Hi, we need an indoor spray painting robot for walls and ceilings. The customers are painting contractors who can't find people to stand on scaffolding with a gun all day. It has to paint ceilings at 4.6 m and the walls up to them, strip after strip, staying close to the wall as it moves along. Floors are finished and level, but there is paint mist and dust, and other trades walk past. It must notice them on every side and stop, and a stop has to take the pressure off the paint as well.

Between rooms it goes through doorways with 850 mm clear width and 2.0 m clear height, and the base can't be longer than 1.1 m or it won't turn in the corridors. Keep it under 600 kg dry. It should carry at least 40 litres of paint, spray airless with a circuit rated for 230 bar, and run 4 hours on a charge from our 48 V chargers. The tool end has to carry 10 kg and have the ISO 9409-1-50-4-M6 bolt pattern, because we want to offer a sanding head later.

We'd build about 100 a year. I'd like parts and labour to stay under €45,000 each, otherwise the contractors' sums don't work. We're a sheet metal and machining shop with a small assembly team. There's no money for moulds or press dies at this volume, and castings come from a jobbing foundry that makes simple patterns.

# The design

**What the room asks for**

With the gun 300 mm off a 4.6 m ceiling, its tip must reach 4.3 m. Folded, everything must pass a 2.0 m doorway. The worst arm load is 10 kg at full stretch. Rolling mass is 505 kg dry (estimated), plus about 64 kg of paint and the rest of the payload: 575 kg.

**Decisions**

1. **A two-stage mast under a six-axis arm.**
   - Shoulder to wrist is 760 + 645 = 1,405 mm, and the tip stands 367 mm beyond the wrist.
   - On a fixed column, with the shoulder axis at 1,810 mm, the tip ends at 1,810 + 1,405 + 367 = 3.58 m: too low.
   - One stage with 1,200 mm of travel needs rails of 1,200 + 380 mm for the blocks. Starting at 594 mm, they end at 2,174 mm, above the doorway.
   - Two stages of 600 mm need 980 mm rails, which end at 1,574 mm.

2. **Four driven, steered wheels.**
   - Two driven wheels with castors would have to turn away from the wall for each strip. The base's corner swings at √(490² + 375²) = 617 mm against 490 mm to its front, so it would back off 127 mm every time. Steered wheels let it move sideways.
   - Drive: 1 m/s² plus 3% rolling drag takes 744 N, or 24 N m per 260 mm wheel. The hub drives give 45.
   - Steering: scrub is about 0.7 × 1.41 kN × 17.5 mm = 17 N m, doubled if one wheel carries twice its share. The 4:1 spur pair and geared motor give 60.
   - There is no suspension, which level floors allow.

3. **One screw lifts both stages.**
   - A 25 × 10 ball screw pushes the middle stage. Two roller chains make the carriage rise twice as far, so a 720 mm thread is enough.
   - The price is force: 9.81 × (52 + 2 × 88 kg, estimated) = 2.24 kN. The servo and its 2:1 belt give 2.7 kN.
   - A brake sits on the screw itself, because a broken belt would otherwise drop the arm. It needs 2.24 kN × 10 mm / 2π = 3.6 N m and has 8.
   - The masts are 140 × 80 × 8 steel tube. About 580 N m bends them by 0.9 mrad per metre at only some 8 MPa, so stiffness sets their size.
   - The carriage's guide blocks, 296 mm apart, see about 1 kN each and are rated 27.

4. **Three joint sizes.** Six equal joints would save patterns. But three shoulder-sized ones at the wrist add about 17 kg at 1.41 m, or 235 N m, and the shoulder would need 583 N m.

| Joint | Needs | Rated | Motor and reducer | Brake at output |
|---|---|---|---|---|
| J2 shoulder | 9.81 × (5×0.4 + 9×0.86 + 7×1.45 + 10×1.56) = 348 N m | 360 | 1 kW, 120:1 | 480 |
| J3 elbow | 9.81 × (3×0.3 + 7×0.69 + 10×0.80) = 135 N m | 170 | 600 W, 120:1 | 480 |
| J4 to J6 wrist | 9.81 × (2.3×0.126 + 10×0.156) = 18 N m | 34 | 200 W, 100:1 | 60 |

   - J1 turns about the vertical, so its motor lifts no weight, and it shares J2's parts.
   - Crossed roller bearings take the tilting loads. The 120 × 4 upper tube sees about 8 MPa.
   - Stretched sideways, the arm shifts the centre of mass by about 70 mm. The wheels stand 205 mm out.

5. **Paint above the pump, electrics behind a wall.**
   - The 304 tank hangs from the paint cabinet's roof and feeds down to the pump. A sealed partition and a drip tray keep small spills from the electrics; the tray holds under 3 litres, so a bigger leak still needs a drain clear of the battery.
   - The valve block is 40 mm square aluminium bar. Its thinnest wall, 5.4 mm beside a fixing screw, sees about 34 MPa at 230 bar, and perhaps three times that where drillings cross.
   - On a stop, a valve that opens without power dumps the pressure.

6. **The battery lies across the middle, low down.** 48 V × 100 Ah is 4.8 kWh, or 1.2 kW on average over 4 hours. It slides out through a side hatch.

7. **Sheet bodywork, because of the cost aim.** Moulded covers would look smoother, but 100 sets can't pay for moulds. Most cabinet walls are 1.5 mm DC01 with rolled edges, and the front box's two round corners are pressed over a plain ball, without a die.

8. **Seeing people.** Two safety scanners hang under diagonal corners and look out 85 to 105 mm above the floor, each along two sides. The wheels are enabled only with the mast down.

**Cable and hose**

- Hose and arm cable each climb the mast in a hanging loop of 75 mm radius.
- Power and bus run through the hollow joints from drive board to drive board.
- The paint hose stays outside, with slack loops at shoulder and elbow. Its holders are open or slit, so it is replaced with its nuts on.

**Making 100 a year**

- Frame, bracket, forks: S235, with S355 for the forks' cheeks, laser-cut, tapped and welded. Mast seats are milled after welding, since welding moves them.
- Carriage column: extruded 6061-T6 with a milled seat, because the screw feels its weight twice.
- Doors: laser-cut pans, drilled for their pins after bending.
- Joint housings and forearm elbow: A356, sand cast round one core each. Four patterns make seven castings per robot. The core needs wide mouths, which the joints have anyway.
- Joint internals: mostly turned 6061 and 7075; motor shafts in C45, hardened and ground.
- Steering gears: C45, hobbed and induction hardened.
- Arm tubes: drawn 6061, bonded and pinned.
- Spray head: 2 mm 5052 sheet on laser-cut 6061 plates.
- Bought: reducers, motors, brakes, encoders, bearings, rails, screw, chains, hub drives, battery, pump, gun, scanners, controllers.

**Assembly and service**

1. Weld and coat the frame; fit wheels, battery, hatches, scanners, skirts and deck.
2. Build the mast on a bench and bolt it down.
3. Fit tray, pump and valve block.
4. Lower the finished cabinets over the mast; add the front box, hood and bracket.
5. Build each joint as a cartridge and slide it into its housing. Join the arm from the foot outward, then fit boards and caps.
6. Screw on the arm and head, and lay the hose.

A cover behind the control door opens the lift for greasing. Each drive board lies under a cap with four screws.

**Check against the brief**

- **4.6 m ceiling:** met. The wrist must stand 923 mm above the raised shoulder, of 1,405 possible.
- **4.6 m walls:** to be tested. With the wrist turned up, a level gun reaches 3,010 + 1,405 + 126 = 4.54 m, but only with the arm straight up; above that the gun must tilt, and the angle that still coats evenly has to be worked out.
- **10 kg:** to be tested. On estimated masses and with the load's centre at the flange, J2 has only 12 N m to spare, and each further 100 mm costs 10, so a tool with its centre over 120 mm out needs a stronger J2.
- **Bolt pattern:** met, four M6 on a 50 mm circle, 31.5 mm pilot, 6 mm dowel.
- **Doorway width:** met, 770 mm over the louvres.
- **Doorway height:** missed. The body with its antenna is 1,915 mm and the arm folds down, but the shoulder's hose loop stands at about 2.14 m in the working pose and must be drawn down with the arm. Before release the loop needs a retractor that brings it below 2.0 m as the arm folds, and the model doesn't have one. Its place, travel and pull have to be worked out, so that the hose keeps its slack for J1 to J3 and never bends tighter than its least radius of 50 mm.
- **Base length:** met, 988 mm.
- **Under 600 kg:** 505 kg estimated; to be weighed.
- **40 litres:** met, about 46.
- **4 hours:** to be tested. The pump alone can draw 1.8 kW, so the average draw must first be worked out against the battery's 1.2.
- **48 V charging:** not shown. There is a 48 V, 50 A socket, but the buyer has yet to say whether the chargers' plug and end voltage suit it and the battery.
- **230 bar:** to be tested. The hose is rated for just that, so a relief valve set at 230 bar would leave it no margin and rise above it at full flow. The valve is set at 200 bar and has to pass the pump's 3.5 L/min below 220, which keeps 10 bar in hand. The controller has to hold the pump to 180 bar, so the valve stays shut while the robot sprays.
- **Stopping for people:** to be tested. The scanners see ankles, so their fields must cover the arm's whole reach, a person's steps while it stops and their outstretched arm: 1.8 + 1.6 m/s × 0.6 s + 1.2 = 4.0 m from the arm's base. The scanners see 4 m from their own corners, which falls about 0.2 m short off the front corner on the door side. The arm's reach must be cut by that much there, and further if stopping takes longer.
- **Paint mist and dust:** to be tested. Fans blow filtered air into the electrical cabinets, and rubber seals close the spray head. The mast's rails and screw and the scanners' windows lie open, and need covers or set cleaning times.
- **Pressure off at a stop:** to be tested. The dump valve opens as soon as it loses power.
- **Moving along the wall:** met, as the wheels steer 120° each way and need 90°. But the mast must come down before each move, which costs up to 12 s a strip; the buyer must say if that will do.
- **€45,000:** not costed. Bent sheet, shared joints and simple sand castings serve it, but quotes and hours must be added up before release.

design.py (build123d, millimetres) builds the pieces and their assembly, and ends with product, the parts list, where each made piece names the folder of its shop programs. Its other words: bodies: what moves as one, the first standing still; joins: how the copies of a body hold; joints: a tree, each at 0 in the pose drawn; stops: copies that meet at the end of a range; couples: gears, screws, belts and cables; rolls: how it runs on the floor; cables: drawn only; order: each copy with the way it comes from, and how far; show: about six seconds of the product at work; along: threaded on before the wire is fixed; yearly: how many are made in a year; spec: the ratings, loads, sizes and flows of such a product; drives: what moves each axis; tools: tool points with their payload; tolerances: datums, sizes and fits that matter, by piece. Part 1 of 7:

FILE: design.py
"""Indoor wall and ceiling four steered wheels, a telescopic mast, a six-axis arm and an airless spray head."""
import math
from types import SimpleNamespace as Sizes

from build123d import *


# ---------------------------------------------------------------- standard sizes
PITCH = {3: 0.5, 4: 0.7, 5: 0.8, 6: 1.0, 8: 1.25, 10: 1.5, 12: 1.75, 20: 2.5}
CLEAR = {3: 3.4, 4: 4.5, 5: 5.5, 6: 6.6, 8: 9, 10: 11, 12: 13.5}
CORE = {3: 2.5, 4: 3.3, 5: 4.2, 6: 5, 8: 6.8, 10: 8.5, 12: 10.2}
CAP_HEAD = {3: 5.5, 4: 7, 5: 8.5, 6: 10, 8: 13, 10: 16, 12: 18}  # ISO 4762
CAP_KEY = {3: 2.5, 4: 3, 5: 4, 6: 5, 8: 6, 10: 8, 12: 10}
LOW_KEY = {3: 2, 4: 2.5, 5: 3, 6: 4, 8: 5, 10: 6}  # ISO 7380 and ISO 10642
ACROSS_FLATS = {3: 5.5, 5: 8}  # of a standoff
SUNK_HEAD = 2.24  # ISO 10642: head over thread
SLIP, EASY, BOND = 0.04, 0.14, 0.08  # on the diameter: a pilot's play, a spigot's play in an arm socket, a bond line
SNUG, PRESS = 0.01, 0.03  # interference of a bearing ring, and of a hub that carries torque

# ---------------------------------------------------------------- chassis
LENGTH, WIDTH = 980, 750
HALF_L, HALF_W = LENGTH / 2, WIDTH / 2
SHEET = 1.5  # cabinet sheet; every sheet is bent on a radius of its thickness
SKIRT_Z, SKIRT_TOP, SKIRT_R, RIM_T = 110, 412, 55, 2
SKIRT_SCREW_X, SKIRT_SCREW_Z = 160, (180, 355)
BAND_IN, BAND_T = 15, 3  # the recessed band over the skirt is the frame's own wall
SONAR_X, SONAR_Z, SONAR_D = 164, 428, 18
BAND_HOLES_X = (200, 414)
LEDGE_Z, LEDGE_T = 445, 5
LEDGE_WINDOWS = [((-385, -160), 530), ((-122, -62), 530), ((-22, 122), 600), ((160, 385), 530)]  # from and to along x, width
WAIST_Z, WAIST_IN, WAIST_R, WAIST_T = LEDGE_Z + LEDGE_T, 45, 45, 2
WAIST_SEAM = 270  # where the two waist walls meet, in front
WAIST_WINDOW = ((152, 224), (473, 505))
WAIST_SCREWS = ((-270, 496), (-388, 476))  # y and z in front, x and z on the door side
LEDGE_SCREWS = Sizes(edge=23, x=(215, 390), y=(75, 225))  # these and the waist's hold the harness's clips, which aren't drawn
WAIST_GAP = 70  # both walls stop so far short of the far rear corner, where the navigation scanner looks out
SCANNER_CUT = Sizes(foot=50, slant=35, top=510, r=50)  # from there the far wall is cut away, up to a slanted front end
DECK_Z, DECK_T = 518, 6
DECK_TOP = DECK_Z + DECK_T
DECK_WINDOW = ((-25, 125), (-245, 60))  # for the lift drive
BAY, BULKHEAD_T, BULKHEAD_Z = 139, 4, 112  # half the battery bay
FLOOR_T, FLOOR_LIP = 3, 128
BEAM_X, BEAM_T, BEAM_SCREW_Y = (-38, 232), 20, 295  # cross beams under the mast
BEAM_WINDOWS = [(-280, -240), (-205, -100), (-60, 60), (100, 275)]
POSTS, POST_D = [(x, y) for x in (-405, -215, 405) for y in (-285, 285)], 25
SCANNER_AT, SCANNER_PITCH = (447, 332), 64  # the navigation scanner, in the waist
# Two safety scanners hang under diagonal corners of the skirt; each sweeps two sides of the robot at ankle height, outside the wheels
GUARD_SCANNER = Sizes(at=(443, -328), z=163, square=60, body=48, d=54, h=86, window=(58, 78), ears=(84, 20, 4), screws=72, hanger_t=6)
BATTERY = Sizes(w=250, l=600, h=250, skid=(20, 690, 16), tabs=(210, 636), tab_t=4, plug=(60, 240))
BATTERY_Z = BULKHEAD_Z + FLOOR_T + BATTERY.skid[2]
CABLE_HOLE, SMALL_HOLE, WALL_BUSH = 50, 24, (240, 640)
DECK_BUSHES = {"front": (-125, 240), "battery": BATTERY.plug, "rear": (125, 240), "sensors": (-125, -260)}

# ---------------------------------------------------------------- wheel modules
WHEEL_D, WHEEL_W, WHEEL_X, WHEEL_Y = 260, 70, 315, 205
AXLE_D, AXLE_FLATS, AXLE_WASHER = 20, 14, 3
FORK = Sizes(gap=84, t=10, w=90, tip=60, z=105, crown=12, pilot=40, screws=(72, 56), way=9, strap=(18, 74, 2))
AXLE_END = FORK.gap / 2 + FORK.t + 30
PLATE_Z, PLATE_T, SLEW_SEAT = 300, 10, 2  # wheel plate
PLATE_WINDOWS = [((170, 445), (0, 54)), ((162, 240), (80, 335)), ((392, 450), (80, 262)), ((262, 372), (285, 338))]  # in one half
SLEW = Sizes(bore=55, od=120, w=15, race=85, inner_pcd=65, outer_pcd=105, n=8, sink=5.4, hub=80, way=30)  # crossed roller bearing
SLEW_Z = PLATE_Z + PLATE_T - SLEW_SEAT
MODULE, GEAR_TEETH, PINION_TEETH, GEAR_W, PINION_W, BACKLASH = 2, 80, 20, 14, 18, 0.1
GEAR_TOP = PLATE_Z - 2
CROWN_Z = GEAR_TOP - GEAR_W - FORK.crown
GEAR_CENTRES = MODULE * (GEAR_TEETH + PINION_TEETH) / 2
STEER = Sizes(pilot=50, shaft=14, holes=(76, 44), flange=(90, 62, 8), body=60, height=170, key=5, keyway=5.07)

# ---------------------------------------------------------------- body
FRONT_X, CONTROL_X, WELL_X, WELL_Y = -202, 147, 217, 110  # front wall, back of the control cabinet, back and half width of the mast well
NOTCH_Z = 1335  # the front wall is open above this for the arm bracket
SILL = Sizes(w=10, high=14, grip=10)  # a sensing edge on that sill stops the lift
WELL_COVER = Sizes(x=(-150, 106), z=(620, 850), lap=20)  # in the well's wall, behind the control door
BOX_TOP, BOX_R = 787, 45
BOX_SCREWS_X, LUG_SCREW_Z = (-392, -265), 539
BOX_PORT = Sizes(x=-314, z=537, size=(30, 18))  # a capped way for a service cable, under the box's door
CONTROL_TOP, CONTROL_R = 1590, 40
PAINT_TOP, PAINT_R, ROOF_T = 1305, 20, 3
TALL_TOP, TALL_R = 1904, 50
WALL_T, WALL_Z = 2, 565  # mast well wall, and where the inner walls begin over the cable way
FOOT_FLANGE, FLANGE_Y, FLANGE_SCREWS_Y, TAIL_SCREWS_Y = 26, (125, 345), (150, 320), (-300, 40, 150, 320)
DECK_LUG = (56, 25, 6)
DOOR_GAP, DOOR_DEEP, PIVOT, PIN_D, PIN_L = 2.5, 16, 8, 5, 12
LUG = Sizes(x=(-4, 20), deep=15, t=8, washer=1)
LATCH = Sizes(l=128, w=34, t=6, cup=(24, 98), screws=116, spindle=30, edge=52, tongue=44, catch=21, square=9, keeper=96, keeper_t=3)
PAD = Sizes(w=9, t=3, fitted=2)  # foam between a door's edge and its stop, which takes up the latch's tolerance
LOUVRE_T, FAN, FAN_T, FAN_EAR = 10, 120, 25, 4
WIDE_LOUVRE = Sizes(name="Wide louvre", w=235, h=131, slats=14, pitch=105, hole=114, fan=True)
LARGE_LOUVRE = Sizes(name="Large louvre", w=168, h=168, slats=19, pitch=105, hole=114, fan=True)
MIDDLE_LOUVRE = Sizes(name="Middle louvre", w=124, h=124, slats=14, pitch=105, hole=114, fan=True)
SMALL_LOUVRE = Sizes(name="Small louvre", w=92, h=90, slats=10, pitch=70, hole=76, fan=False)
BOX_LOUVRE = (-313, 642)
PANEL = Sizes(w=108, h=114, t=8, body=(84, 88), screws=102, screen=(94, 86), drop=7)
RECESS = Sizes(w=248, h=87, deep=48, pitch=76)
BUTTON_HOLE = 22.3  # for 22 mm controls to IEC 60947-5-1
STOP_AT = (19, -300)
TAIL_UNITS = Sizes(y=240, z=(760, 900), roof_x=410, square=64, t=5, body=40, screws=48)  # charge socket and isolator behind, antenna on top
# Doors: w from the hinge edge to the free edge, h along the hinge; what they carry is placed from the corner "at"; "turn" sets that upright; "sill": latched at the lower edge.
CONTROL_DOOR = Sizes(name="Control door", w=312, h=970, at=(-183, 545), turn=0, latches=[572], key=1, louvres=[(WIDE_LOUVRE, 156, 880)], panel=(151, 650), recess=(156, 399))
PAINT_DOOR = Sizes(name="Paint door", w=258, h=415, at=(172, 545), turn=0, sill=True, latches=[129], key=-1, louvres=[(SMALL_LOUVRE, 82, 361), (SMALL_LOUVRE, 176, 361)])
TALL_DOOR = Sizes(name="Tall door", w=600, h=1200, at=(-175, 1810), turn=180, latches=[350, 850], key=-1, louvres=[(LARGE_LOUVRE, 290, 180), (MIDDLE_LOUVRE, 370, 810)])
BOX_DOOR = Sizes(name="Box door", w=126, h=178, at=(-352, 732), turn=180, latches=[89], key=-1, louvres=[])  # upright, and as tall as the box's flat side
HATCH = Sizes(name="Hatch", w=331, h=2 * BAY - 2, at=(1 - BAY, 441), turn=90, latches=[BAY - 1], key=-1, louvres=[])
DUCT = Sizes(x=(-40, -8), deep=14, z=(1560, 1880), slot=(10, 1645, 1865), plug=(-52, 1629), plug_d=12)  # upright guard beside the mast

# ---------------------------------------------------------------- electrics
STAND, STUD_D, BACKPLATE_T, EAR = 12, 14, 5, 14
POWER_PLATE = Sizes(x=125, z=1150, w=520, h=760, screws=(490, 730))
CONTROL_PLATE = Sizes(x=-27, z=1150, w=280, h=520, screws=(250, 490))
# Each unit: width, height, depth, cooling fins, and where its copies stand on their plate
POWER_UNITS = {"Pump drive": (200, 130, 60, 12, [(-125, 270)]), "DC converter": (200, 100, 45, 12, [(125, 270)]),
               "Wheel controller": (140, 100, 35, 9, [(x, y) for y in (125, -15) for x in (125, -125)]), "Busbar block": (200, 50, 40, 0, [(0, -160)]),
               "Main fuse": (110, 40, 40, 0, [(150, -280)]), "Contactor": (80, 60, 70, 0, [(0, -280), (-140, -280)]),
               "Charge fuse": (60, 40, 40, 0, [(-186, -165)]), "Converter fuse": (60, 40, 40, 0, [(-186, -105)]), "Control fuse block": (112, 40, 40, 0, [(186, -160)])}
CONTROL_UNITS = {"Safety controller": (110, 100, 80, 0, [(0, 180)]), "Input output module": (140, 90, 50, 0, [(0, 55)]), "Lift drive": (160, 100, 45, 10, [(0, -70)]),
                 "Wireless router": (110, 70, 30, 0, [(0, -190)])}
DECK_UNITS = {"Arm controller": (245, 180, 45, 14, [(175, 0)]), "Computer": (200, 150, 60, 14, [(-185, 0)]), "Inclinometer": (50, 40, 24, 0, [(-16, 0)])}
HEAD_UNITS = {"Gun controller": (64, 36, 22, 0, [(0, 0)])}
DECK_UNITS_X, TERMINAL_PITCH = -345, 12

# Cable ways: their heights, the lanes under the mast well, and how far in front of the control backplate each unit's cables run
WAY = Sizes(waist_z=485, lanes_z=531, gap_z=555, turn_z=660, power_z=780, control_z=850, lanes_x=-190, lane=9, lanes_y=(180, -205),
            control_out={"Safety controller": 134, "Input output module": 120, "Lift drive": 106, "Wireless router": 92})

# ---------------------------------------------------------------- paint circuit
TANK = Sizes(x=350, y=-115, w=240, l=410, h=480, r=20, top=2, rim=20, filler=130, screws=(160, 430), suction=(-43, -135), drain=(-92, -175), level=(80, -5), back=(16, -177))
SUCTION, RETURN = Sizes(bore=16, d=22, tail=45), Sizes(bore=10, d=14, tail=36)  # the two low-pressure hoses, and the tails on strainer and diverter
SPIGOT_L, CLIP_W = 30, 9
TANK_SOCKET, COCK = Sizes(d=30, l=16, pilot=27), Sizes(d=30, l=36, tail=28, plug=17, handle=32)
LEVEL_SENSOR = (24, 30)
PAINT_BUSHES = [(-290, 765), (425, 775)]  # y and z in the partition, x and z in the tall cabinet's wall
TANK_TOP = PAINT_TOP - ROOF_T
LID = Sizes(x=330, y=-240, d=156, t=3, skirt=14, skirt_d=124, vent=3, handle=82, rod=8, high=24, bend=20)
PUMP = Sizes(x=365, y=-95, base=(200, 360, 6), holes=(170, 330), mount=(30, 20), fluid_y=-155, ports_z=(45, 150), strainer=(30, 30), union=15)
TRAY = Sizes(x=(252, 480), y=(-346, 90), deep=30, t=1.5)  # under the pump, the valve block and the tank's cocks
PIPE = Sizes(d=10, wall=1.5, bend=24, union=22, grip=10)  # from the pump to the valve block
# The valve block rides on the pump's base. On top stand filter, accumulator, gauge and diverter; the pump feeds it right under the diverter's relief
VALVE = Sizes(x=363, y=-318, l=210, w=40, h=40, screws=(102, 26), ports=(-76, -31, 22, 79), gallery=8.5, diverter=(34, 70), coil=55, filter=(30, 60), sensor=(22, 45), shelf=4)
G_QUARTER, G_HALF, GUARD_THREAD = Sizes(d=13.16, pitch=1.337, drill=11.8, deep=12), Sizes(d=20.96, pitch=1.814, drill=19.1, deep=14), Sizes(d=22.2, pitch=1.814, deep=14)  # G1/4, G1/2, 7/8-14 UNF

# ---------------------------------------------------------------- mast
STROKE = 600  # of each stage; the carriage rises twice this
TUBE = Sizes(w=140, d=80, t=8, r=12)  # fixed mast and middle stage
COLUMN = Sizes(w=140, d=140, t=8, r=10)  # carriage
SKIM = 0.5  # milled off each face that carries rails or blocks
RAIL = Sizes(w=23, h=22, waist=16.6, pitch=60, y=35, sink=9, high=40, block=(84, 48), holes=35)  # size 25
MIDDLE_X = 49
MAST_X = MIDDLE_X + TUBE.d + RAIL.high - 2 * SKIM
COLUMN_X = MIDDLE_X - TUBE.d / 2 - RAIL.high + 2 * SKIM - COLUMN.d / 2
FOOT = Sizes(x=(-56, 250), y=(-255, 105), t=15, screws_y=(-225, -80, 80), rib=(-20, 196, 40, 8))
FOOT_TOP = DECK_TOP + FOOT.t
STAGE_Z, SOLE_T, RAIL_L, MAST_TOP, MIDDLE_TOP = 594, 12, 980, 1596, 1790
RAIL_TOP = STAGE_Z + RAIL_L
RAIL_HOLES = [RAIL.pitch * (k - 7.5) for k in range(16)]
BLOCKS_Z = (STAGE_Z + RAIL.block[0] / 2, RAIL_TOP - STROKE - RAIL.block[0] / 2)
END_STOP = Sizes(w=100, h=20, t=30, screws=24)
BALL = Sizes(d=25, lead=10, thread=720, z=562, journal=20, journal_l=53, end=15, end_l=70, key=5, nut=40, nut_l=85, flange=62, flange_t=12, flats=48, pcd=51, lock=10)
NUT_HOLES = (0, 45, 135, 180, 225, 315)
SUPPORT = Sizes(pilot=64, square=80, t=12, holes=62)
BELT = Sizes(pitch=5, w=15, teeth=120, small=30, large=60, centres=186, z=481, hub=11)  # HTD 5M
SERVO = Sizes(square=80, flange=10, pilot=70, shaft=19, key=6, reach=40, pcd=90, height=165, plate=(134, 100, 10), slots=(112, 70))
BELT_GUARD = Sizes(w=137, l=296, deep=40, y=-92, screws=(116, 160), screws_y=-50, post=50, hole=20)
SCREW_BRAKE = Sizes(d=94, h=30, pcd=82, disc=70, hub=26, plate_t=6)  # on the ball screw itself, so the lift doesn't hang on its belt
CHAIN = Sizes(pitch=12.7, roller=8.5, h=11.8, inside=7.75, w=15, teeth=18, span=86, y=90, z=660, pin=4.45, plate=1.5)  # 08B-1
CHAIN_R = CHAIN.pitch / 2 / math.sin(math.pi / CHAIN.teeth)
CHAIN_TOP = CHAIN.z + CHAIN.span * CHAIN.pitch
IDLER = Sizes(bore=17, ring=26, w=12, hub=24, float=11)
TENSION_Z = 740  # where a key reaches the lower idlers through the walls of the well
FLOAT = 1  # of the screw's support in its bore: it is screwed tight from below with the stage lowered, which sets it in line
RAIL_PIN = Sizes(d=6, l=12, proud=4.5, span=880)  # one rail of each pair is pushed against two pins; the other follows its blocks
ANCHOR = Sizes(screws=(64, 94), nose=5.5, l=108, h=36, t=10, shim=2, hole=4.4, links=(66.5, 8.5))  # the link that it holds on the fixed mast and on the carriage
ANCHOR_Z = [CHAIN.z + link * CHAIN.pitch for link in ANCHOR.links]
BUFFER_Y, BUFFER_D = 52, 20
SENSOR = Sizes(z=(790, 790 + STROKE), size=(40, 16, 16), screws=30, gap=2)
HOOD = Sizes(x=(0.5, 182), w=212, z=(1602, 1904), screws=(70, 130), screws_z=1705, post=20)
APRON = Sizes(rear=110, y=86, z=(795, 1640))  # hangs from the hood into the well: covers a chain when the mast is up, and keeps the loop off it

# ---------------------------------------------------------------- arm bracket
ARM_X, ARM_Z = -308, 1610
BRACKET = Sizes(r=105, key_hole=16, top=12, nose_z=1555, nose_t=4, rib=8, rib_x=-255, rib_r=30, z=1355, back=12, web_z=1468, pad_w=120, screws_y=42, screws_z=(1385, 1435, 1530), way_z=1577, ear_x=-140)
BRACKET_UNDER = ARM_Z - BRACKET.top
# Hose and arm cable each climb a front corner of the well, arch back and hang in one loop beside the carriage
LOOP = Sizes(y=97, rising_y=82, x=(-189, -14, -164), r=75, top=1380, bottom=570, low=547, feed=680, hangers=(900, 1275), hanger_t=3, hole=17, mouth=13)
FEED = Sizes(thread=20, length=9, body=22, high=32)  # angled gland in the front wall
ARM_PLUG = Sizes(thread=25, length=16, flange=(34, 3), barrel=(20, 14), d=26, tail=26, turn=50)  # in the arm's foot

# ---------------------------------------------------------------- arm
UPPER_ARM, FOREARM = 760, 645
UPPER_LEAN, FORE_LEAN = 37, 1
SEAM = 1  # between two links
ARM_FOOT = Sizes(d=204, neck=166, plinth=21, h=97, pcd=170, thread=20, floor=8, way=40, dowel=(8, 20))  # screwed from below
FOOT_NOTCH = Sizes(w=48, z=(28, 86), rib=6, floor=80, r=2)  # four triangles in the flare, each parted by a rib
# A socket takes a spigot, which radial countersunk screws hold under a band; a spring pin at the angle "pin" lets it fit one way only
BIG_SOCKET = Sizes(name="Shoulder", od=160, bore=148, depth=22, at=13, band=20, screw=5, length=12, n=8, rim=9, pin=0)
MID_SOCKET = Sizes(name="Elbow", od=128, bore=118, depth=18, at=11, band=17, screw=4, length=12, n=8, rim=9, pin=11.25)
NECK_SOCKET = Sizes(name="Upper arm", od=120, bore=110, depth=18, at=11, band=17, screw=4, length=12, n=8, rim=9, pin=11.25)
SMALL_SOCKET = Sizes(name="Wrist", od=96, bore=88, depth=13, at=8.5, band=13, screw=3, length=8, n=6, rim=6, pin=15)
BAND, SINK = 1, 0.4  # a band's thickness; how far the heads lie under it
CLOCK = Sizes(d=4, l=10, deep=8)  # those pins, and the ones that set the twist of each bonded tube
# Shaft, brake, encoders and board, which the shoulder and elbow joints share
ARM_CORE = Sizes(name="Arm", journal=25, bearing=(37, 7), bore=20, tube=(18, 15), brake=(76, 14), brake_pcd=66, brake_screw=4, brake_screw_l=25,
                 track=(30, 44), posts=92, post=25, board=104, board_hole=20, plugs=45, mouths=28, inlet=41.5, poles=7.2, plug=(14, 4.2), leads=(41, 12), phases=(43, 7.2), pad_hole=3, supply=4, wire=3, phase=3)
WRIST_CORE = Sizes(name="Wrist", journal=17, bearing=(26, 5), bore=13, tube=(12, 10), brake=(52, 10), brake_pcd=45, brake_screw=3, brake_screw_l=16,
                   track=(22, 33), posts=62, post=20, board=76, board_hole=14, plugs=32, mouths=20, inlet=29, poles=5, plug=(8, 2.6), leads=(26, 9), phases=(32, 4.8), pad_hole=1.6, supply=2, wire=2, phase=1.8)
# The angle of each socket on a drive board: those for the wires in the cable tube lie on top, the others under it
SOCKETS = {"tube power": 138, "tube bus": 180, "stub power": 37, "stub bus": -6, "phases": -30, "brake": 115, "encoder": 90}
INLET_MOUTH = -8  # the lower power socket lies along the rim, with its mouth so far from its angle
GUIDE = Sizes(z=6, w=3, play=0.06, seal=3)  # the cable tube runs in a bush in the encoder's reader, and in a lip seal in the wave generator
CAP_HOLE = Sizes(d=3.6, head=6.5, edge=4.5, position=0.3, play=0.1)  # for a cap's M3 screws: ISO 273 coarse, DIN 974-1; play: of the cap's register
# One joint, along z from its output seam to its cap
SHOULDER = Sizes(name="Shoulder", socket=BIG_SOCKET, side=BIG_SOCKET, core=ARM_CORE, length=196, cap=10, cap_bore=141, wall=5, stub_z=102, stub=106, root=148, blend=8,
                 ring=8, ring_pcd=134, ring_screw=(5, 16), ring_holes=(16, 11.25), roller=(80, 120, 16), land=94, seal=104, disc=8, hub=5, throat=142,
                 spline=(135, 17), spline_pcd=120, tie=(6, 90), teeth_d=101.6, cup=29, boss=(64, 32, 8.5), boss_pcd=50, boss_screw=(10, 40), size=40, ratio=120,
                 motor=(100, 25, 38), gap_d=75, rotor=62, cap_screw=12, torque=(360, 600))
ELBOW = Sizes(name="Elbow", socket=MID_SOCKET, side=NECK_SOCKET, core=ARM_CORE, length=150, cap=8, cap_bore=110, wall=4.5, stub_z=80, stub=86, root=114, blend=7,
              ring=5, ring_pcd=104, ring_screw=(4, 12), ring_holes=(8, 0), roller=(60, 90, 13), land=70, seal=78, disc=7, hub=4, throat=115,
              spline=(110, 14), spline_pcd=100, tie=(5, 75), teeth_d=81.3, cup=24, boss=(52, 26, 7), boss_pcd=40, boss_screw=(8, 35), size=32, ratio=120,
              motor=(85, 18, 29), gap_d=63, rotor=51, cap_screw=10, torque=(170, 333))
WRIST = Sizes(name="Wrist", socket=SMALL_SOCKET, side=SMALL_SOCKET, core=WRIST_CORE, length=119, cap=6, cap_bore=80, wall=4, stub_z=61, stub=64, root=88, blend=4,
              ring=4, ring_pcd=77, ring_screw=(3, 10), ring_holes=(6, 0), roller=(40, 65, 10), land=48, seal=56, disc=5, hub=3, throat=84,
              spline=(70, 7.5), spline_pcd=62, tie=(3, 55), teeth_d=50.8, cup=21, boss=(32, 16, 4.5), boss_pcd=24, boss_screw=(5, 25), size=20, ratio=100,
              motor=(50, 14, 22), gap_d=35, rotor=26, cap_screw=8, torque=(34, 82))
for joint in (SHOULDER, ELBOW, WRIST):  # the stack's faces, from the output inward
    joint.d = joint.socket.od
    joint.z_pilot = joint.ring + 3
    joint.z_roller = joint.ring + joint.roller[2]
    joint.z_boss = joint.z_roller + joint.hub
    joint.z_spline = joint.z_boss + joint.cup
    joint.z_case = joint.z_spline + joint.spline[1]
    joint.z_wall = joint.z_case + joint.core.bearing[1] + 2
    joint.z_stack = joint.z_wall + 1.5 + (joint.motor[2] - joint.motor[1]) / 2
    joint.z_shield = joint.z_wall + joint.motor[2] + 3
    joint.z_brake = joint.z_shield + joint.core.bearing[1] + 2
    joint.z_encoder = joint.z_brake + joint.core.brake[1]
    joint.z_board = joint.z_brake + joint.core.post
    joint.z_cap = joint.length - joint.cap
    joint.cap_pcd = joint.d - 2 * CAP_HOLE.edge
REGISTER, TIES, BOSS_SCREWS, BOARD_T, ORING = 3, 12, 8, 1.6, 1.5
NIP = Sizes(deep=0.03, band=0.01)  # of a hub's lip on the output bearing's inner ring; each lip is faced to suit its measured ring and flange
UPPER_TUBE = Sizes(d=120, t=4, start=215, end=660, plug=30, collar=22, flare=140, pin=180)
FORE_TUBE = Sizes(d=96, t=3, start=112, end=575, plug=25, pin=0)
KNEE = Sizes(offset=74, throat=5, full=3.5, d=98, wall=4.5, bore=81, steps=16)  # the forearm's rounded elbow; its back is a superellipse, so full
TOOL = Sizes(d=92, body=22, length=30, boss=63, pcd=50, pilot=31.5, pilot_deep=6, dowel=6)  # ISO 9409-1-50-4-M6

# ---------------------------------------------------------------- spray head: z ahead of its back face, x up
HEAD = Sizes(w=150, t=2, hub=16, back=8, l=200, top=69, bottom=-127, back_x=(-57, 48), chamfer=20, step=[(-127, 95), (-95, 73), (-95, 43)],
             posts=[(-37, 20), (-107, 164), (-109, 100)], post_d=10, lug=(-4, 182), node=(-62, 136), window=((-27, 27), (-26, 66)), sonar=(-48, 124), vent_y=-56, drain=(-88, 36), way=20)
BOOT = Sizes(lap=3, t=2, squeeze=0.4)  # behind the window, it keeps mist out of the head
WIRE_SEAL = Sizes(d=22, l=10, pcd=7)  # squeezed into the head's hub
GUN = Sizes(square=48, l=88, z=112, neck=(26, 35), holes=(30, 56), plate=(60, 6), filter=(22, 48))
# The tip's guard: a loop on each side of the fan, each a bow of this radius about (x, z) and a straight bar that leans out from the fork
TIP_GUARD = Sizes(nut=(30, 15), hub=(24, 32), tip_z=24, bow=25, bow_at=(6, 41), fork=28, lean=35, bar=5, w=7)
PROBE = Sizes(x=(39, 62), y=(-67, -29), z=(150, 204), rod=8, tip=313, screws=(160, 184))
HOSE = Sizes(d=12, stand=14, upper=(300, 600), fore=(240, 480), turn=(145, 35), over=(282, 99, 783))  # its saddles on the far side of the two tubes, and its way over the pump
# The hose stands in a loop behind the shoulder and one behind the elbow, with slack for the whole range of J1 to J3: how high it rises from the bracket, and its corners about J1, J3 and the forearm
SLACK = Sizes(r=75, rise=320, shoulder=[(-155, 130, 475), (40, -20, 375)], elbow=(-15, 120, -65), forearm=(200, 90, -90))
COIL = Sizes(d=136, pitch=80, at=(-14, -276, 15))  # one heat-set turn of the hose beside the wrist, about J6's frame: 1.1 m lie between the last saddle and the gun
TIE_BASE = Sizes(at=(265, 565), w=36, h=10, t=3)  # on the near side of the upper arm


# ================================================================ sketches, holes and patterns
UP = (Align.CENTER, Align.CENTER, Align.MIN)
DOWN = (Align.CENTER, Align.CENTER, Align.MAX)
FLIP = Rot(180, 0, 0)
CUT = Mode.SUBTRACT
HERE, ROUND = Location(), Rot(0, 0, 180)
X, Y, Z = Vector(1, 0, 0), Vector(0, 1, 0), Vector(0, 0, 1)


def outline(plane, *points):
    """A closed sketch through points (u, v); a third number rounds that corner."""
    with BuildSketch(plane) as sketch:
        Polygon(*[p[:2] for p in points], align=None)
        for u, v, radius in [p for p in points if len(p) > 2]:
            fillet(sketch.vertices().sort_by_distance((u, v, 0))[0], radius)
    return sketch.sketch


def half_section(*points):
    """A turned part's half section through points (r, z); a third number chamfers that corner."""
    corners = []
    for before, point, after in zip(points[-1:] + points[:-1], points, points[1:] + points[:1]):
        here = Vector(*point[:2])
        corners += [here + (Vector(*other[:2]) - here).normalized() * point[2] for other in (before, after)] if len(point) > 2 else [here]
    return outline(Plane.XZ, *[(p.X, p.Y) for p in corners])


def ring_section(inner, outer, z0, z1):
    return half_section((inner / 2, z0), (outer / 2, z0), (outer / 2, z1), (inner / 2, z1))


def folded(plane, thickness, *points):
    """The section of a bent sheet that lies to the left of the line through points; a third number is that bend's inside radius."""
    at = [Vector(*p[:2]) for p in points]
    ways = [(b - a).normalized() for a, b in zip(at, at[1:])]
    lefts = [Vector(-w.Y, w.X) for w in ways]
    near, far = [points[0][:2]], [tuple(at[0] + lefts[0] * thickness)[:2]]
    for k, point in enumerate(points[1:-1]):
        radius = point[2] if len(point) > 2 else thickness
        turns_left = ways[k].cross(ways[k + 1]).Z > 0
        mitre = at[k + 1] + (lefts[k] + lefts[k + 1]) * (thickness / (1 + lefts[k].dot(lefts[k + 1])))
        near.append((*point[:2], radius + thickness * turns_left))
        far.append((mitre.X, mitre.Y, radius + thickness * (not turns_left)))
    return outline(plane, *near, points[-1][:2], tuple(at[-1] + lefts[-1] * thickness)[:2], *far[::-1])


def top_view(z):
    return Plane.XY.offset(z)


def side_view(y):
    return Plane.XZ.offset(-y)


def end_view(x):
    return Plane.YZ.offset(x)


def window(plane, u, v, *radius):
    """A rectangle between two values of u and of v, its corners rounded if a radius is given."""
    return outline(plane, (u[0], v[0], *radius), (u[1], v[0], *radius), (u[1], v[1], *radius), (u[0], v[1], *radius))


def disc(plane, d, at=(0, 0)):
    with BuildSketch(plane) as sketch:
        with Locations(at):
            Circle(d / 2)
    return sketch.sketch


def pan(x, y, deep, t=SHEET):
    """A tray with its face on z = 0 and a flange down each side; the corners are notched for bending."""
    extrude(folded(side_view(y[0] + 2 * t), t, (x[1], -deep), (x[1], 0), (x[0], 0), (x[0], -deep)), y[1] - y[0] - 4 * t, Y)
    extrude(folded(end_view(x[0] + 2 * t), t, (y[1], -deep), (y[1], 0), (y[0], 0), (y[0], -deep)), x[1] - x[0] - 4 * t, X)


def cutter(*points, **callout):
    """What a round tool takes away, from its half section."""
    room = Solid.revolve(Face(Wire.make_polygon([(r, 0, z) for r, z in points])), 360, Axis.Z)
    return Sizes(room=room, callout=callout)


def plain(d, depth, **callout):
    """A hole that runs down from the origin."""
    return cutter((0, 0), (d / 2, 0), (d / 2, -depth), (0, -depth), d=d, depth=depth, **callout)


def reamed(d, depth):
    return plain(d, depth, fit=True)


def dowelled(d, depth):
    """A blind reamed hole."""
    r, end = d / 2 - 0.05, depth + 1
    return cutter((0, 0), (d / 2, 0), (d / 2, -depth), (r, -depth), (r, -end), (0, -end - 0.6 * r), d=d, depth=depth, fit=True, blind=end)


def drilled(d, depth):
    """A blind hole that ends in the drill's point."""
    return cutter((0, 0), (d / 2, 0), (d / 2, -depth), (0, -depth - 0.3 * d), d=d, depth=depth, blind=depth)


def threaded(size, depth):
    """A thread right through a wall."""
    return plain(size, depth, drill=CORE[size], pitch=PITCH[size])


def tapped(size, depth):
    """A blind thread, drilled 2 pitches deeper."""
    r, end = CORE[size] / 2, depth + 2 * PITCH[size]
    return cutter((0, 0), (size / 2, 0), (size / 2, -depth), (r, -depth), (r, -end), (0, -end - 0.6 * r), d=size, depth=depth, drill=2 * r, pitch=PITCH[size], blind=end)


def sunk(size, depth):
    """A clearance hole for a countersunk screw whose head's top lies at the origin."""
    head, r = SUNK_HEAD * size / 2, CLEAR[size] / 2
    return cutter((0, 1), (head + 1, 1), (r, r - head), (r, -depth), (0, -depth), d=2 * r, depth=depth, sink=2 * head)


def counterbored(d, head, seat, depth):
    return cutter((0, 0), (head / 2, 0), (head / 2, -seat), (d / 2, -seat), (d / 2, -depth), (0, -depth), d=d, depth=depth, head=head, seat=seat)


HOLE_TABLE = []  # each hole that is drilled, with its place, for the machine programs


def drill(hole, places):
    """Sinks that hole at each place into the part that is being built."""
    HOLE_TABLE.extend((hole.callout, place) for place in places if hole.callout)
    with Locations(*places):
        add(hole.room, mode=CUT)


def rod(d, length, place, mode=Mode.ADD):
    """A cylinder that stands on a place."""
    with Locations(place):
        Cylinder(d / 2, length, align=UP, mode=mode)


def block(x, y, z, mode=Mode.ADD):
    """A box between two values of each coordinate."""
    with Locations((min(x), min(y), min(z))):
        Box(abs(x[1] - x[0]), abs(y[1] - y[0]), abs(z[1] - z[0]), align=Align.MIN, mode=mode)


def both(size, middle=0):
    return middle - size / 2, middle + size / 2


def circle_of(pcd, n, z, start=0, turn=HERE):
    return [Rot(0, 0, start + 360 * k / n) * Pos(pcd / 2, 0, z) * turn for k in range(n)]


def grid_of(size, z=0, turn=HERE, at=(0, 0)):
    return [Pos(x, y, z) * turn for x in both(size[0], at[0]) for y in both(size[1], at[1])]


def frame(origin, x, z):
    return Location(Plane(origin=origin, x_dir=x, z_dir=z))


def facing(way, *points):
    """Places whose z points along way."""
    return [Location(Plane(origin=p, z_dir=way)) for p in points]


def lift(z):
    return Pos(0, 0, z)


# ================================================================ standard parts
def key_socket(across, top, deep):
    with BuildSketch(Plane.XY.offset(top - deep)) as hexagon:
        RegularPolygon(across / 2, 6, major_radius=False)
    return hexagon.sketch


def make_cap_screw(size, length):
    r, head = size / 2, CAP_HEAD[size] / 2
    with BuildPart() as screw:
        revolve(half_section((0, -length), (r, -length, min(0.12 * size, 0.6)), (r, 0), (head, 0), (head, size, size / 10), (0, size)), Axis.Z)
        extrude(key_socket(CAP_KEY[size], size, 0.55 * size), size, mode=CUT)
    return screw.part


def make_sunk_screw(size, length):
    r, head = size / 2, SUNK_HEAD * size / 2
    with BuildPart() as screw:
        revolve(half_section((0, -length), (r, -length, min(0.1 * size, 0.6)), (r, r - head), (head, 0), (0, 0)), Axis.Z)
        extrude(key_socket(LOW_KEY[size], 0, 0.44 * size), size, mode=CUT)
    return screw.part


def make_button_screw(size, length):
    r, head, high = size / 2, 0.95 * size, 0.55 * size
    with BuildPart() as screw:
        revolve(half_section((0, -length), (r, -length, min(0.12 * size, 0.6)), (r, 0), (head, 0), (head, 0.15 * high), (0.8 * head, 0.6 * high), (0.42 * head, high), (0, high)), Axis.Z)
        extrude(key_socket(LOW_KEY[size], high, 0.7 * high), size, mode=CUT)
    return screw.part


def make_ring(inner, outer, width):
    """A washer, a spacer or one ring of a bearing."""
    with BuildPart() as ring:
        revolve(ring_section(inner, outer, 0, width), Axis.Z)
    return ring.part


def make_dowel(d, length):
    with BuildPart() as dowel:
        revolve(half_section((0, 0), (d / 2, 0, 0.5), (d / 2, length, 0.5), (0, length)), Axis.Z)
    return dowel.part


def make_nut(bore, across, height):
    with BuildPart() as nut:
        extrude(key_socket(across, 0, 0), height)
        revolve(half_section((bore / 2, 0), (across / 2, 0), (0.6 * across, 0.075 * across), (0.6 * across, height - 0.075 * across), (across / 2, height), (bore / 2, height)), Axis.Z, mode=Mode.INTERSECT)
    return nut.part


def make_set_screw(size, length):
    with BuildPart() as screw:
        revolve(half_section((0, -length), (size / 2, -length, 0.12 * size), (size / 2, 0), (0, 0)), Axis.Z)
        extrude(key_socket(size / 2, 0, 0.6 * size), size, mode=CUT)
    return screw.part


def make_lock_nut(bore, across, height, top):
    with BuildPart() as nut:
        add(make_nut(bore, across, height))
        revolve(half_section((bore / 2, height), (0.47 * across, height), (0.47 * across, top, 0.07 * across), (bore / 2, top)), Axis.Z)
    return nut.part


def standoff(size, length):
    """A hexagon post with a stud below and a thread above."""
    with BuildPart() as post:
        extrude(key_socket(ACROSS_FLATS[size], 0, 0), length)
        Cylinder(size / 2, 2 * size, align=DOWN)
        drill(plain(size, 2 * size + 1), [lift(length)])
    return post.part


def make_spring_pin(d, length):
    with BuildPart() as pin:
        revolve(half_section((0.3 * d, 0), (d / 2, 0, 0.5), (d / 2, length, 0.5), (0.3 * d, length)), Axis.Z)
        block((0, d), both(0.4), (0, length), CUT)
    return pin.part


# ================================================================ arm joints
def socket_screws(socket, r=None):
    """The radial screws of a socket whose mouth lies on z = 0 and opens toward -z."""
    return circle_of(2 * (r or socket.od / 2 - BAND - SINK), socket.n, socket.at, 180 / socket.n, Rot(0, 90, 0))


def radial_pin(r, z, angle):
    return circle_of(2 * r, 1, z, angle, Rot(0, 90, 0))


def socket_pin(socket, d, at=HERE):
    return [at * place for place in radial_pin(d / 2, socket.at, socket.pin)]


def tube_pin(tube, z, above=0.5):
    return radial_pin(tube.d / 2 + above, z, tube.pin)


def cut_socket(socket, at=HERE):
    """Faces, bores and drills a socket, and cuts the seat of its band."""
    r, seat = socket.bore / 2, socket.od / 2 - BAND
    drill(cutter((0, -40), (seat + 10, -40), (seat + 10, socket.band), (seat, socket.band), (seat, 0), (r + 0.5, 0), (r, 0.5), (r, socket.depth), (0, socket.depth)), [at])
    drill(sunk(socket.screw, seat - r + 1), [at * place for place in socket_screws(socket)])
    drill(plain(CLOCK.d, seat - r + 2), socket_pin(socket, socket.od, at))


def spigot_holes(socket, at=HERE):
    return [at * place for place in socket_screws(socket, socket.bore / 2)]


def drill_spigot(socket, at=HERE):
    drill(threaded(socket.screw, socket.rim + 0.5), spigot_holes(socket, at))
    drill(plain(CLOCK.d, socket.rim + 0.5), socket_pin(socket, socket.bore, at))


def stub_mouth(j):
    return frame((j.stub, 0, j.stub_z), Z, -X)


OUTPUT_MOUTH = Pos(0, 0, -SEAM) * FLIP  # the next link's socket, seen from a joint


def ring_screws(j):
    return circle_of(j.ring_pcd, j.ring_holes[0], 0, j.ring_holes[1], FLIP)


def tie_screws(j, z):
    return circle_of(j.spline_pcd, TIES, z, 180 / TIES)


def boss_screws(j, z):
    return circle_of(j.boss_pcd, BOSS_SCREWS, z)


def brake_screws(core, z):
    return circle_of(core.brake_pcd, 3, z)


def board_posts(core, z):
    return circle_of(core.posts, 3, z, 60)


def cap_screws(j, z):
    return circle_of(j.cap_pcd, 4, z, 45)


def housing_skin(j):
    """The barrel and its tapered side stub as cast, with a blend between them and longer than they are machined."""
    reach, taper = j.stub + 20, (j.side.od - 1 - j.root) / 2 / (j.stub - j.side.band)
    with BuildPart() as skin:
        with Locations((0, 0, -20)):
            Cylinder(j.d / 2, j.length + 40, align=UP, rotation=(0, 0, 180))
        revolve(outline(top_view(j.stub_z), (0, 0), (reach, 0), (reach, j.root / 2 + taper * reach), (0, j.root / 2)), Axis((0, 0, j.stub_z), X))
        fillet(skin.edges().filter_by(GeomType.BSPLINE), j.blend)
    return skin.part


def cored_bores(j):
    """The core's diameter at the output, at the stub and at the cap; each leaves stock for its bore."""
    return min(j.socket.bore - 6, j.throat - 4), min(j.root - 2 * j.wall, j.side.bore - 6), j.cap_bore - 5


def housing_core(j):
    """The sand core: the room inside, with a rim at the three mouths."""
    room, (front, side, rear) = j.d / 2 - j.wall, [d / 2 for d in cored_bores(j)]
    with BuildPart() as core:
        revolve(outline(Plane.XZ, (0, -40), (front, -40), (front, j.socket.depth + 2), (room, j.socket.depth + 14), (room, j.z_cap - 20), (rear, j.z_cap - 11), (rear, j.z_cap + 40), (0, j.z_cap + 40)), Axis.Z)
        with Locations(frame((0, 0, j.stub_z), Z, X)):
            Cylinder(side, j.stub + 40, align=UP)
    return core.part


def joint_housing(j):
    r = j.cap_bore / 2
    with BuildPart() as housing:
        add(housing_skin(j))
        add(housing_core(j), mode=CUT)
        cut_socket(j.socket)
        cut_socket(j.side, stub_mouth(j))
        rod(j.throat, j.socket.depth + 14, HERE, CUT)
        drill(cutter((0, 40), (j.d, 40), (j.d, 0), (r + 0.8, 0), (r, -0.8), (r, -20), (0, -20)), [Pos(0, 0, j.z_cap)])
        drill(tapped(3, 7), cap_screws(j, j.z_cap))
    return housing.part


def cap_seat(j):
    return j.cap - 3.5


def joint_cap(j):
    r, spigot, face = j.d / 2, (j.cap_bore - CAP_HOLE.play) / 2, min(round(0.42 * j.d), j.cap_pcd / 2 - 5)
    groove = j.cap_bore / 2 - 0.8 * ORING
    with BuildPart() as cap:
        revolve(half_section((0, j.cap - 3), (spigot - 3, j.cap - 3, 1), (spigot - 3, -5), (spigot, -5, 0.5), (spigot, -3.5), (groove, -3.5), (groove, -1.5), (spigot, -1.5), (spigot, 0), (r, 0),
                             (r, j.cap, 1), (face + 0.8, j.cap), (face, j.cap - 0.8), (0, j.cap - 0.8)), Axis.Z)
        drill(counterbored(CAP_HOLE.d, CAP_HOLE.head, j.cap - cap_seat(j), j.cap), cap_screws(j, j.cap))
    return cap.part


def cap_ring_bore(j):
    return j.cap_bore - 1.6 * ORING


def joint_cap_ring(j):
    with BuildPart() as ring:
        Torus((cap_ring_bore(j) + ORING) / 2, ORING / 2)
    return ring.part


def seam_band(socket):
    """A strip wound round a socket, over its screws."""
    r = socket.od / 2
    with BuildPart() as band:
        revolve(ring_section(2 * (r - BAND), 2 * r, 0, socket.band - 0.2), Axis.Z, 359.5)
    return band.part


def joint_carrier(j):
    """Carries the output bearing in front and the circular spline behind; z = 0 is the joint's seam."""
    s, front, spline = j.socket, j.ring + 0.2, j.spline[0] / 2
    r, seat, room = (s.bore - EASY) / 2, j.roller[1] / 2, round(j.teeth_d / 2 + 1.5)
    step = max(s.depth, j.z_roller + 3) if j.roller[1] > j.spline[0] - 8 else s.depth
    shoulder = [(r, s.depth, 0.5), (j.throat / 2 - 2, s.depth), (j.throat / 2 - 2, step), (spline + 2, step)] if step > s.depth else [(r, s.depth, 0.5), (spline + 2, s.depth)]
    with BuildPart() as carrier:
        revolve(half_section((seat, front, 0.5), (r, front, 0.3), *shoulder, (spline + 2, j.z_spline + REGISTER, 0.3), (spline + SLIP / 2, j.z_spline + REGISTER, 0.5),
                             (spline + SLIP / 2, j.z_spline), (room, j.z_spline, 0.3), (room, j.z_roller, 0.3), (seat, j.z_roller)), Axis.Z)
        drill(tapped(j.ring_screw[0], j.ring_screw[1] - j.ring + 1.5 * PITCH[j.ring_screw[0]]), [Pos(0, 0, front) * p for p in ring_screws(j)])
        drill(tapped(s.screw, s.length - (s.od - s.bore) / 2 + BAND + SINK + 1.5 * PITCH[s.screw]), spigot_holes(s))
        drill(drilled(CLOCK.d, CLOCK.deep), socket_pin(s, s.bore))
        drill(tapped(j.tie[0], j.tie[1] - j.z_brake + j.z_spline + 2), tie_screws(j, j.z_spline))
    return carrier.part


def joint_bearing_ring(j):
    """Clamps the output bearing's outer ring and holds the lip seal."""
    with BuildPart() as ring:
        revolve(half_section((j.seal / 2, 0, 0.4), (j.socket.bore / 2 - 0.3, 0, 0.3), (j.socket.bore / 2 - 0.3, j.ring), (j.seal / 2, j.ring)), Axis.Z)
        drill(sunk(j.ring_screw[0], j.ring), ring_screws(j))
    return ring.part


def lip_seal(bore, outside, width):
    lip, case, t = bore / 2, outside / 2, min(1.2, 0.15 * (outside - bore))
    with BuildPart() as seal:
        revolve(half_section((lip + t, 0), (case, 0), (case, width), (case - t, width), (case - t, t), (lip + 1.3 * t, t), (lip + 0.8 * t, width - 0.5), (lip, width - 0.5), (lip, width - 1.1)), Axis.Z)
    return seal.part


def joint_seal(j):
    return lip_seal(j.land, j.seal, 3.5)


def core_shaft_seal(c):
    """Keeps the reducer's grease out of the hollow shaft."""
    return lip_seal(c.tube[0], c.journal - 1, GUIDE.seal)


def core_tube_bush(c):
    return make_ring(c.tube[0] + GUIDE.play, c.tube[0] + 2, GUIDE.w)


def roller_race(j):
    return (j.roller[0] + j.roller[1]) / 2 - 1


def joint_roller_inner(j):
    return make_ring(j.roller[0], roller_race(j) - 0.4, j.roller[2])


def joint_roller_outer(j):
    return make_ring(roller_race(j), j.roller[1], j.roller[2])


def flange_neck(j):
    """An output's neck, from its face through the seal to its pilot in the bearing, and the seat of the cable tube."""
    pilot, tube = (j.roller[0] - SLIP) / 2, j.core.tube
    return [(j.land / 2, -SEAM), (j.land / 2, j.ring, 0.4), (pilot, j.ring), (pilot, j.z_pilot, 0.4), ((tube[0] + BOND) / 2, j.z_pilot, 0.4), ((tube[0] + BOND) / 2, -SEAM), (tube[1] / 2, -SEAM)]


def joint_flange(j):
    s = j.socket
    r, end, back = (s.bore - EASY) / 2, -SEAM - s.depth, -SEAM - j.disc
    with BuildPart() as flange:
        revolve(half_section(*flange_neck(j), (j.core.tube[1] / 2, back, 1), (r - s.rim, back, 1), (r - s.rim, end, 0.3), (r, end, 0.5), (r, -SEAM, 0.3)), Axis.Z)
        drill(threaded(j.boss_screw[0], j.z_pilot - back), boss_screws(j, j.z_pilot))
        drill_spigot(s, OUTPUT_MOUTH)
    return flange.part


TOOL_FACE = Pos(0, 0, -SEAM - TOOL.length) * FLIP


def tool_screws(z=0):
    return circle_of(TOOL.pcd, 4, z, 45)


def make_tool_flange():
    j, face = WRIST, -SEAM - TOOL.length
    with BuildPart() as flange:
        revolve(half_section(*flange_neck(j), (j.core.tube[1] / 2, face + TOOL.pilot_deep, 1), (TOOL.pilot / 2, face + TOOL.pilot_deep), (TOOL.pilot / 2, face, 0.5), (TOOL.boss / 2, face, 0.5),
                             (TOOL.boss / 2, -SEAM - TOOL.body), (TOOL.d / 2, -SEAM - TOOL.body, 4), (TOOL.d / 2, -SEAM, 0.5)), Axis.Z)
        drill(tapped(j.boss_screw[0], 12), boss_screws(j, j.z_pilot))
        drill(tapped(6, 13), [TOOL_FACE * p for p in tool_screws()])
        drill(dowelled(TOOL.dowel, 8), [TOOL_FACE * Pos(TOOL.pcd / 2, 0, 0)])
    return flange.part


def joint_hub(j):
    """The flexspline's screws clamp it solid on the output's pilot; its lip nips the output bearing's inner ring."""
    seat, pilot, bore, lip = (j.roller[0] - SLIP) / 2, (j.boss[1] - SLIP) / 2, j.core.tube[0] / 2 + 0.5, j.z_roller - NIP.deep
    with BuildPart() as hub:
        revolve(half_section((bore, j.z_pilot), (seat, j.z_pilot, 0.5), (seat, lip), (j.land / 2, lip), (j.land / 2, j.z_boss, 0.5), (pilot, j.z_boss), (pilot, j.z_boss + 3, 0.4), (bore, j.z_boss + 3)), Axis.Z)
        drill(plain(CLEAR[j.boss_screw[0]], j.z_boss), boss_screws(j, j.z_boss))
    return hub.part


def joint_cable_tube(j):
    outer, inner = j.core.tube
    with BuildPart() as tube:
        revolve(ring_section(inner, outer, 0, SEAM + j.z_encoder + GUIDE.z + GUIDE.w), Axis.Z)
    return tube.part

def joint_circular_spline(j):
    with BuildPart() as ring:  # the fine teeth are drawn as smooth faces
        revolve(half_section((j.teeth_d / 2 + 0.1, 0), (j.spline[0] / 2, 0, 0.6), (j.spline[0] / 2, j.spline[1], 0.6), (j.teeth_d / 2 + 0.1, j.spline[1])), Axis.Z)
        drill(plain(CLEAR[j.tie[0]], j.spline[1]), tie_screws(j, j.spline[1]))
    return ring.part


def joint_flexspline(j):
    r, t, top = j.teeth_d / 2 - 0.2, 0.012 * j.teeth_d, j.cup + j.spline[1] - 0.5
    boss, bore, thick = j.boss[0] / 2, j.boss[1] / 2, j.boss[2]
    with BuildPart() as cup:
        revolve(half_section((bore, 0), (boss, 0), (boss, 0.6), (r - t / 2, 0.6, 3 * t), (r - t / 2, j.cup - t), (r, j.cup), (r, top), (r - 1.5 * t, top), (r - 1.5 * t, 0.6 + t, 2.5 * t), (boss, 0.6 + t), (boss, thick), (bore, thick)), Axis.Z)
        drill(plain(CLEAR[j.boss_screw[0]], thick), boss_screws(j, thick))
    return cup.part


def joint_wave_generator(j):
    r, race, w = 0.482 * j.teeth_d - 0.5, 0.41 * j.teeth_d, j.spline[1] - 1
    bore, groove, nose = (j.core.journal - 1) / 2, 0.028 * j.teeth_d, -GUIDE.seal - 0.5
    with BuildPart() as plug:  # the cam with its thin ball bearing
        revolve(half_section((bore, nose, 0.3), (bore + 2.5, nose, 0.3), (bore + 2.5, 0), (r, 0), (r, w), (race + groove, w), (race + groove, 0.7 * w), (race - groove, 0.7 * w), (race - groove, w), (bore, w, 0.3)), Axis.Z)
    return plug.part


def joint_motor_case(j):
    """Holds the stator and the front bearing, and sits on the circular spline; z = 0 is its seat."""
    r, stator, bearing = j.spline[0] / 2, (j.motor[0] + BOND) / 2, j.core.bearing[0] / 2 + 0.01
    wall, stack, end = (z - j.z_case for z in (j.z_wall, j.z_stack, j.z_shield))
    with BuildPart() as case:
        revolve(half_section((bearing - 2, 0), (r + SLIP / 2, 0), (r + SLIP / 2, -REGISTER, 0.5), (r + 2, -REGISTER, 0.3), (r + 2, 3, 0.5), (r, 3), (r, end, 0.5), (stator, end, 0.5), (stator, stack), (stator - 1.2, stack),
                             (stator - 1.2, wall), (bearing, wall, 0.4), (bearing, 1.5), (bearing - 2, 1.5)), Axis.Z)
        drill(plain(CLEAR[j.tie[0]], end), tie_screws(j, end))
    return case.part


def joint_stator(j):
    with BuildPart() as stack:
        revolve(ring_section(j.gap_d, j.motor[0], 0, j.motor[1]), Axis.Z)
        with PolarLocations(j.gap_d / 2, 18):
            Box(2.4, 1.2, j.motor[1], align=UP, mode=CUT)
    return stack.part


def joint_windings(j):
    tall = (j.motor[2] - j.motor[1]) / 2
    inner, outer = j.gap_d / 2 + 1.3, j.motor[0] / 2 - 1.8
    with BuildPart() as windings:
        revolve(half_section((inner, 0), (outer, 0), (outer, tall, 0.3 * tall), (inner, tall, 0.3 * tall)), Axis.Z)
    return windings.part


def joint_rotor(j):
    with BuildPart() as rotor:
        revolve(ring_section(j.rotor, j.gap_d - 1.2, 0, j.motor[1] + 4), Axis.Z)
    return rotor.part


def joint_shaft(j):
    """The hollow motor shaft, with z = 0 on the joint's seam."""
    c = j.core
    journal, seat, bore, rotor = (c.journal + SNUG) / 2, (c.journal - 1 + PRESS) / 2, c.bore / 2, (j.rotor - BOND) / 2
    magnet, collar = j.z_stack - 2, c.journal / 2 + 1.2
    with BuildPart() as shaft:
        revolve(half_section((bore, j.z_spline + 0.5), (seat, j.z_spline + 0.5, 0.4), (seat, j.z_case - 0.5), (journal, j.z_case - 0.5), (journal, j.z_wall), (collar, j.z_wall), (collar, magnet - 2), (rotor + 1.5, magnet - 2),
                             (rotor + 1.5, magnet), (rotor, magnet), (rotor, magnet + j.motor[1] + 4, 0.5), (collar, magnet + j.motor[1] + 4), (collar, j.z_shield), (journal, j.z_shield), (journal, j.z_brake + 1),
                             (seat, j.z_brake + 1), (seat, j.z_encoder + 2.5, 0.4), (bore, j.z_encoder + 2.5)), Axis.Z)
    return shaft.part


def joint_shield(j):
    """The motor's rear plate: rear bearing, brake and board stand on it. z = 0 is its seat."""
    c, r, t = j.core, j.spline[0] / 2, j.z_brake - j.z_shield
    spigot, bearing, lip = (j.motor[0] + BOND - SLIP) / 2, (c.bearing[0] - SNUG) / 2, c.bearing[0] / 2 - 2
    with BuildPart() as shield:
        revolve(half_section((bearing, 0, 0.4), (spigot - 2, 0), (spigot - 2, -1.2), (spigot, -1.2, 0.3), (spigot, 0), (r, 0), (r, t, 0.5), (lip, t), (lip, t - 2), (bearing, t - 2)), Axis.Z)
        drill(plain(CLEAR[j.tie[0]], t), tie_screws(j, t))
        drill(threaded(c.brake_screw, t + 2), brake_screws(c, t))
        drill(threaded(3, t + 2), board_posts(c, t))
        drill(plain(c.leads[1], t + 2), circle_of(2 * c.leads[0], 1, t, SOCKETS["phases"]))  # for the phase leads
    return shield.part


def core_ball_inner(c):
    return make_ring(c.journal, c.journal + 0.32 * (c.bearing[0] - c.journal), c.bearing[1])


def core_ball_outer(c):
    return make_ring(c.journal + 0.32 * (c.bearing[0] - c.journal) + 0.4, c.bearing[0], c.bearing[1])


def core_wire_bush(c):
    """Keeps the wires off the edge of an output's bore."""
    r = c.tube[1] / 2
    with BuildPart() as bush:
        revolve(half_section((r - 1, -5), (r, -5, 0.5), (r, 0), (r + 2, 0), (r + 2, 1, 0.4), (r - 1, 1, 0.4)), Axis.Z)
    return bush.part


def core_wave_washer(c):
    return make_ring(c.bearing[0] - 4.5, c.bearing[0] - 0.4, 0.5)


def core_brake(c):
    r, t, hub, lining = c.brake[0] / 2, c.brake[1], c.journal / 2 + 2.5, c.brake_pcd / 2 - 3
    with BuildPart() as body:  # friction plate, armature and coil
        revolve(half_section((hub, 0), (r, 0), (r, t, 0.5), (hub, t), (hub, 4), (lining, 4), (lining, 1.5), (hub, 1.5)), Axis.Z)
        drill(plain(CLEAR[c.brake_screw], t), brake_screws(c, t))
    return body.part


def core_brake_disc(c):
    bore, hub, lining = (c.journal - 1) / 2, c.journal / 2 + 2, c.brake_pcd / 2 - 3.5
    with BuildPart() as disc:
        revolve(half_section((bore, 1), (hub, 1), (hub, 1.7), (lining, 1.7), (lining, 3.8), (hub, 3.8), (hub, 8), (bore, 8)), Axis.Z)
    return disc.part


def core_motor_track(c):
    bore, inner, outer = (c.journal - 1) / 2, c.track[0] / 2 + 1, c.track[1] / 2
    with BuildPart() as ring:
        revolve(half_section((bore, 0.5), (outer, 0.5), (outer, 5.5), (inner, 5.5), (inner, 2.5), (bore, 2.5)), Axis.Z)
    return ring.part


def core_output_track(c):
    return make_ring(c.tube[0] + BOND, c.track[0], 2.5)


def core_reader(c):
    r, room, seat, top = c.brake[0] / 2, c.track[1] / 2 + 0.8, c.tube[0] / 2 + 1, GUIDE.z + GUIDE.w
    with BuildPart() as reader:  # reads both tracks from above
        revolve(half_section((room, 0), (r, 0), (r, 1.5), (room + 1.5, 1.5), (room + 1.5, 7.6), (seat + 2, 7.6), (seat + 2, top), (seat, top), (seat, GUIDE.z), (room, GUIDE.z)), Axis.Z)
        drill(plain(CLEAR[c.brake_screw], 1.5), brake_screws(c, 1.5))
    return reader.part


def core_board(c):
    with BuildPart() as board:
        revolve(ring_section(c.board_hole, c.board, 0, BOARD_T), Axis.Z)
        drill(plain(3.2, BOARD_T), board_posts(c, BOARD_T))
        drill(plain(c.pad_hole, BOARD_T), [Rot(0, 0, SOCKETS["phases"]) * Pos(c.phases[0], k * c.phases[1], BOARD_T) for k in (-1, 0, 1)])
    return board.part


# ================================================================ arm links
FOOT_MOUTH = Pos(0, 0, ARM_FOOT.h) * FLIP


def foot_screws(z, turn=HERE):
    return circle_of(ARM_FOOT.pcd, 4, z, 0, turn)


def foot_dowels(z):
    return circle_of(ARM_FOOT.pcd, 2, z, 45)


def notch_corners(side):
    """Across and up, the corners of the pocket on one side of a notch's rib."""
    n = FOOT_NOTCH
    return [(side * n.rib / 2, n.z[0]), (side * n.w / 2, n.z[0]), (side * n.rib / 2, n.z[1])]
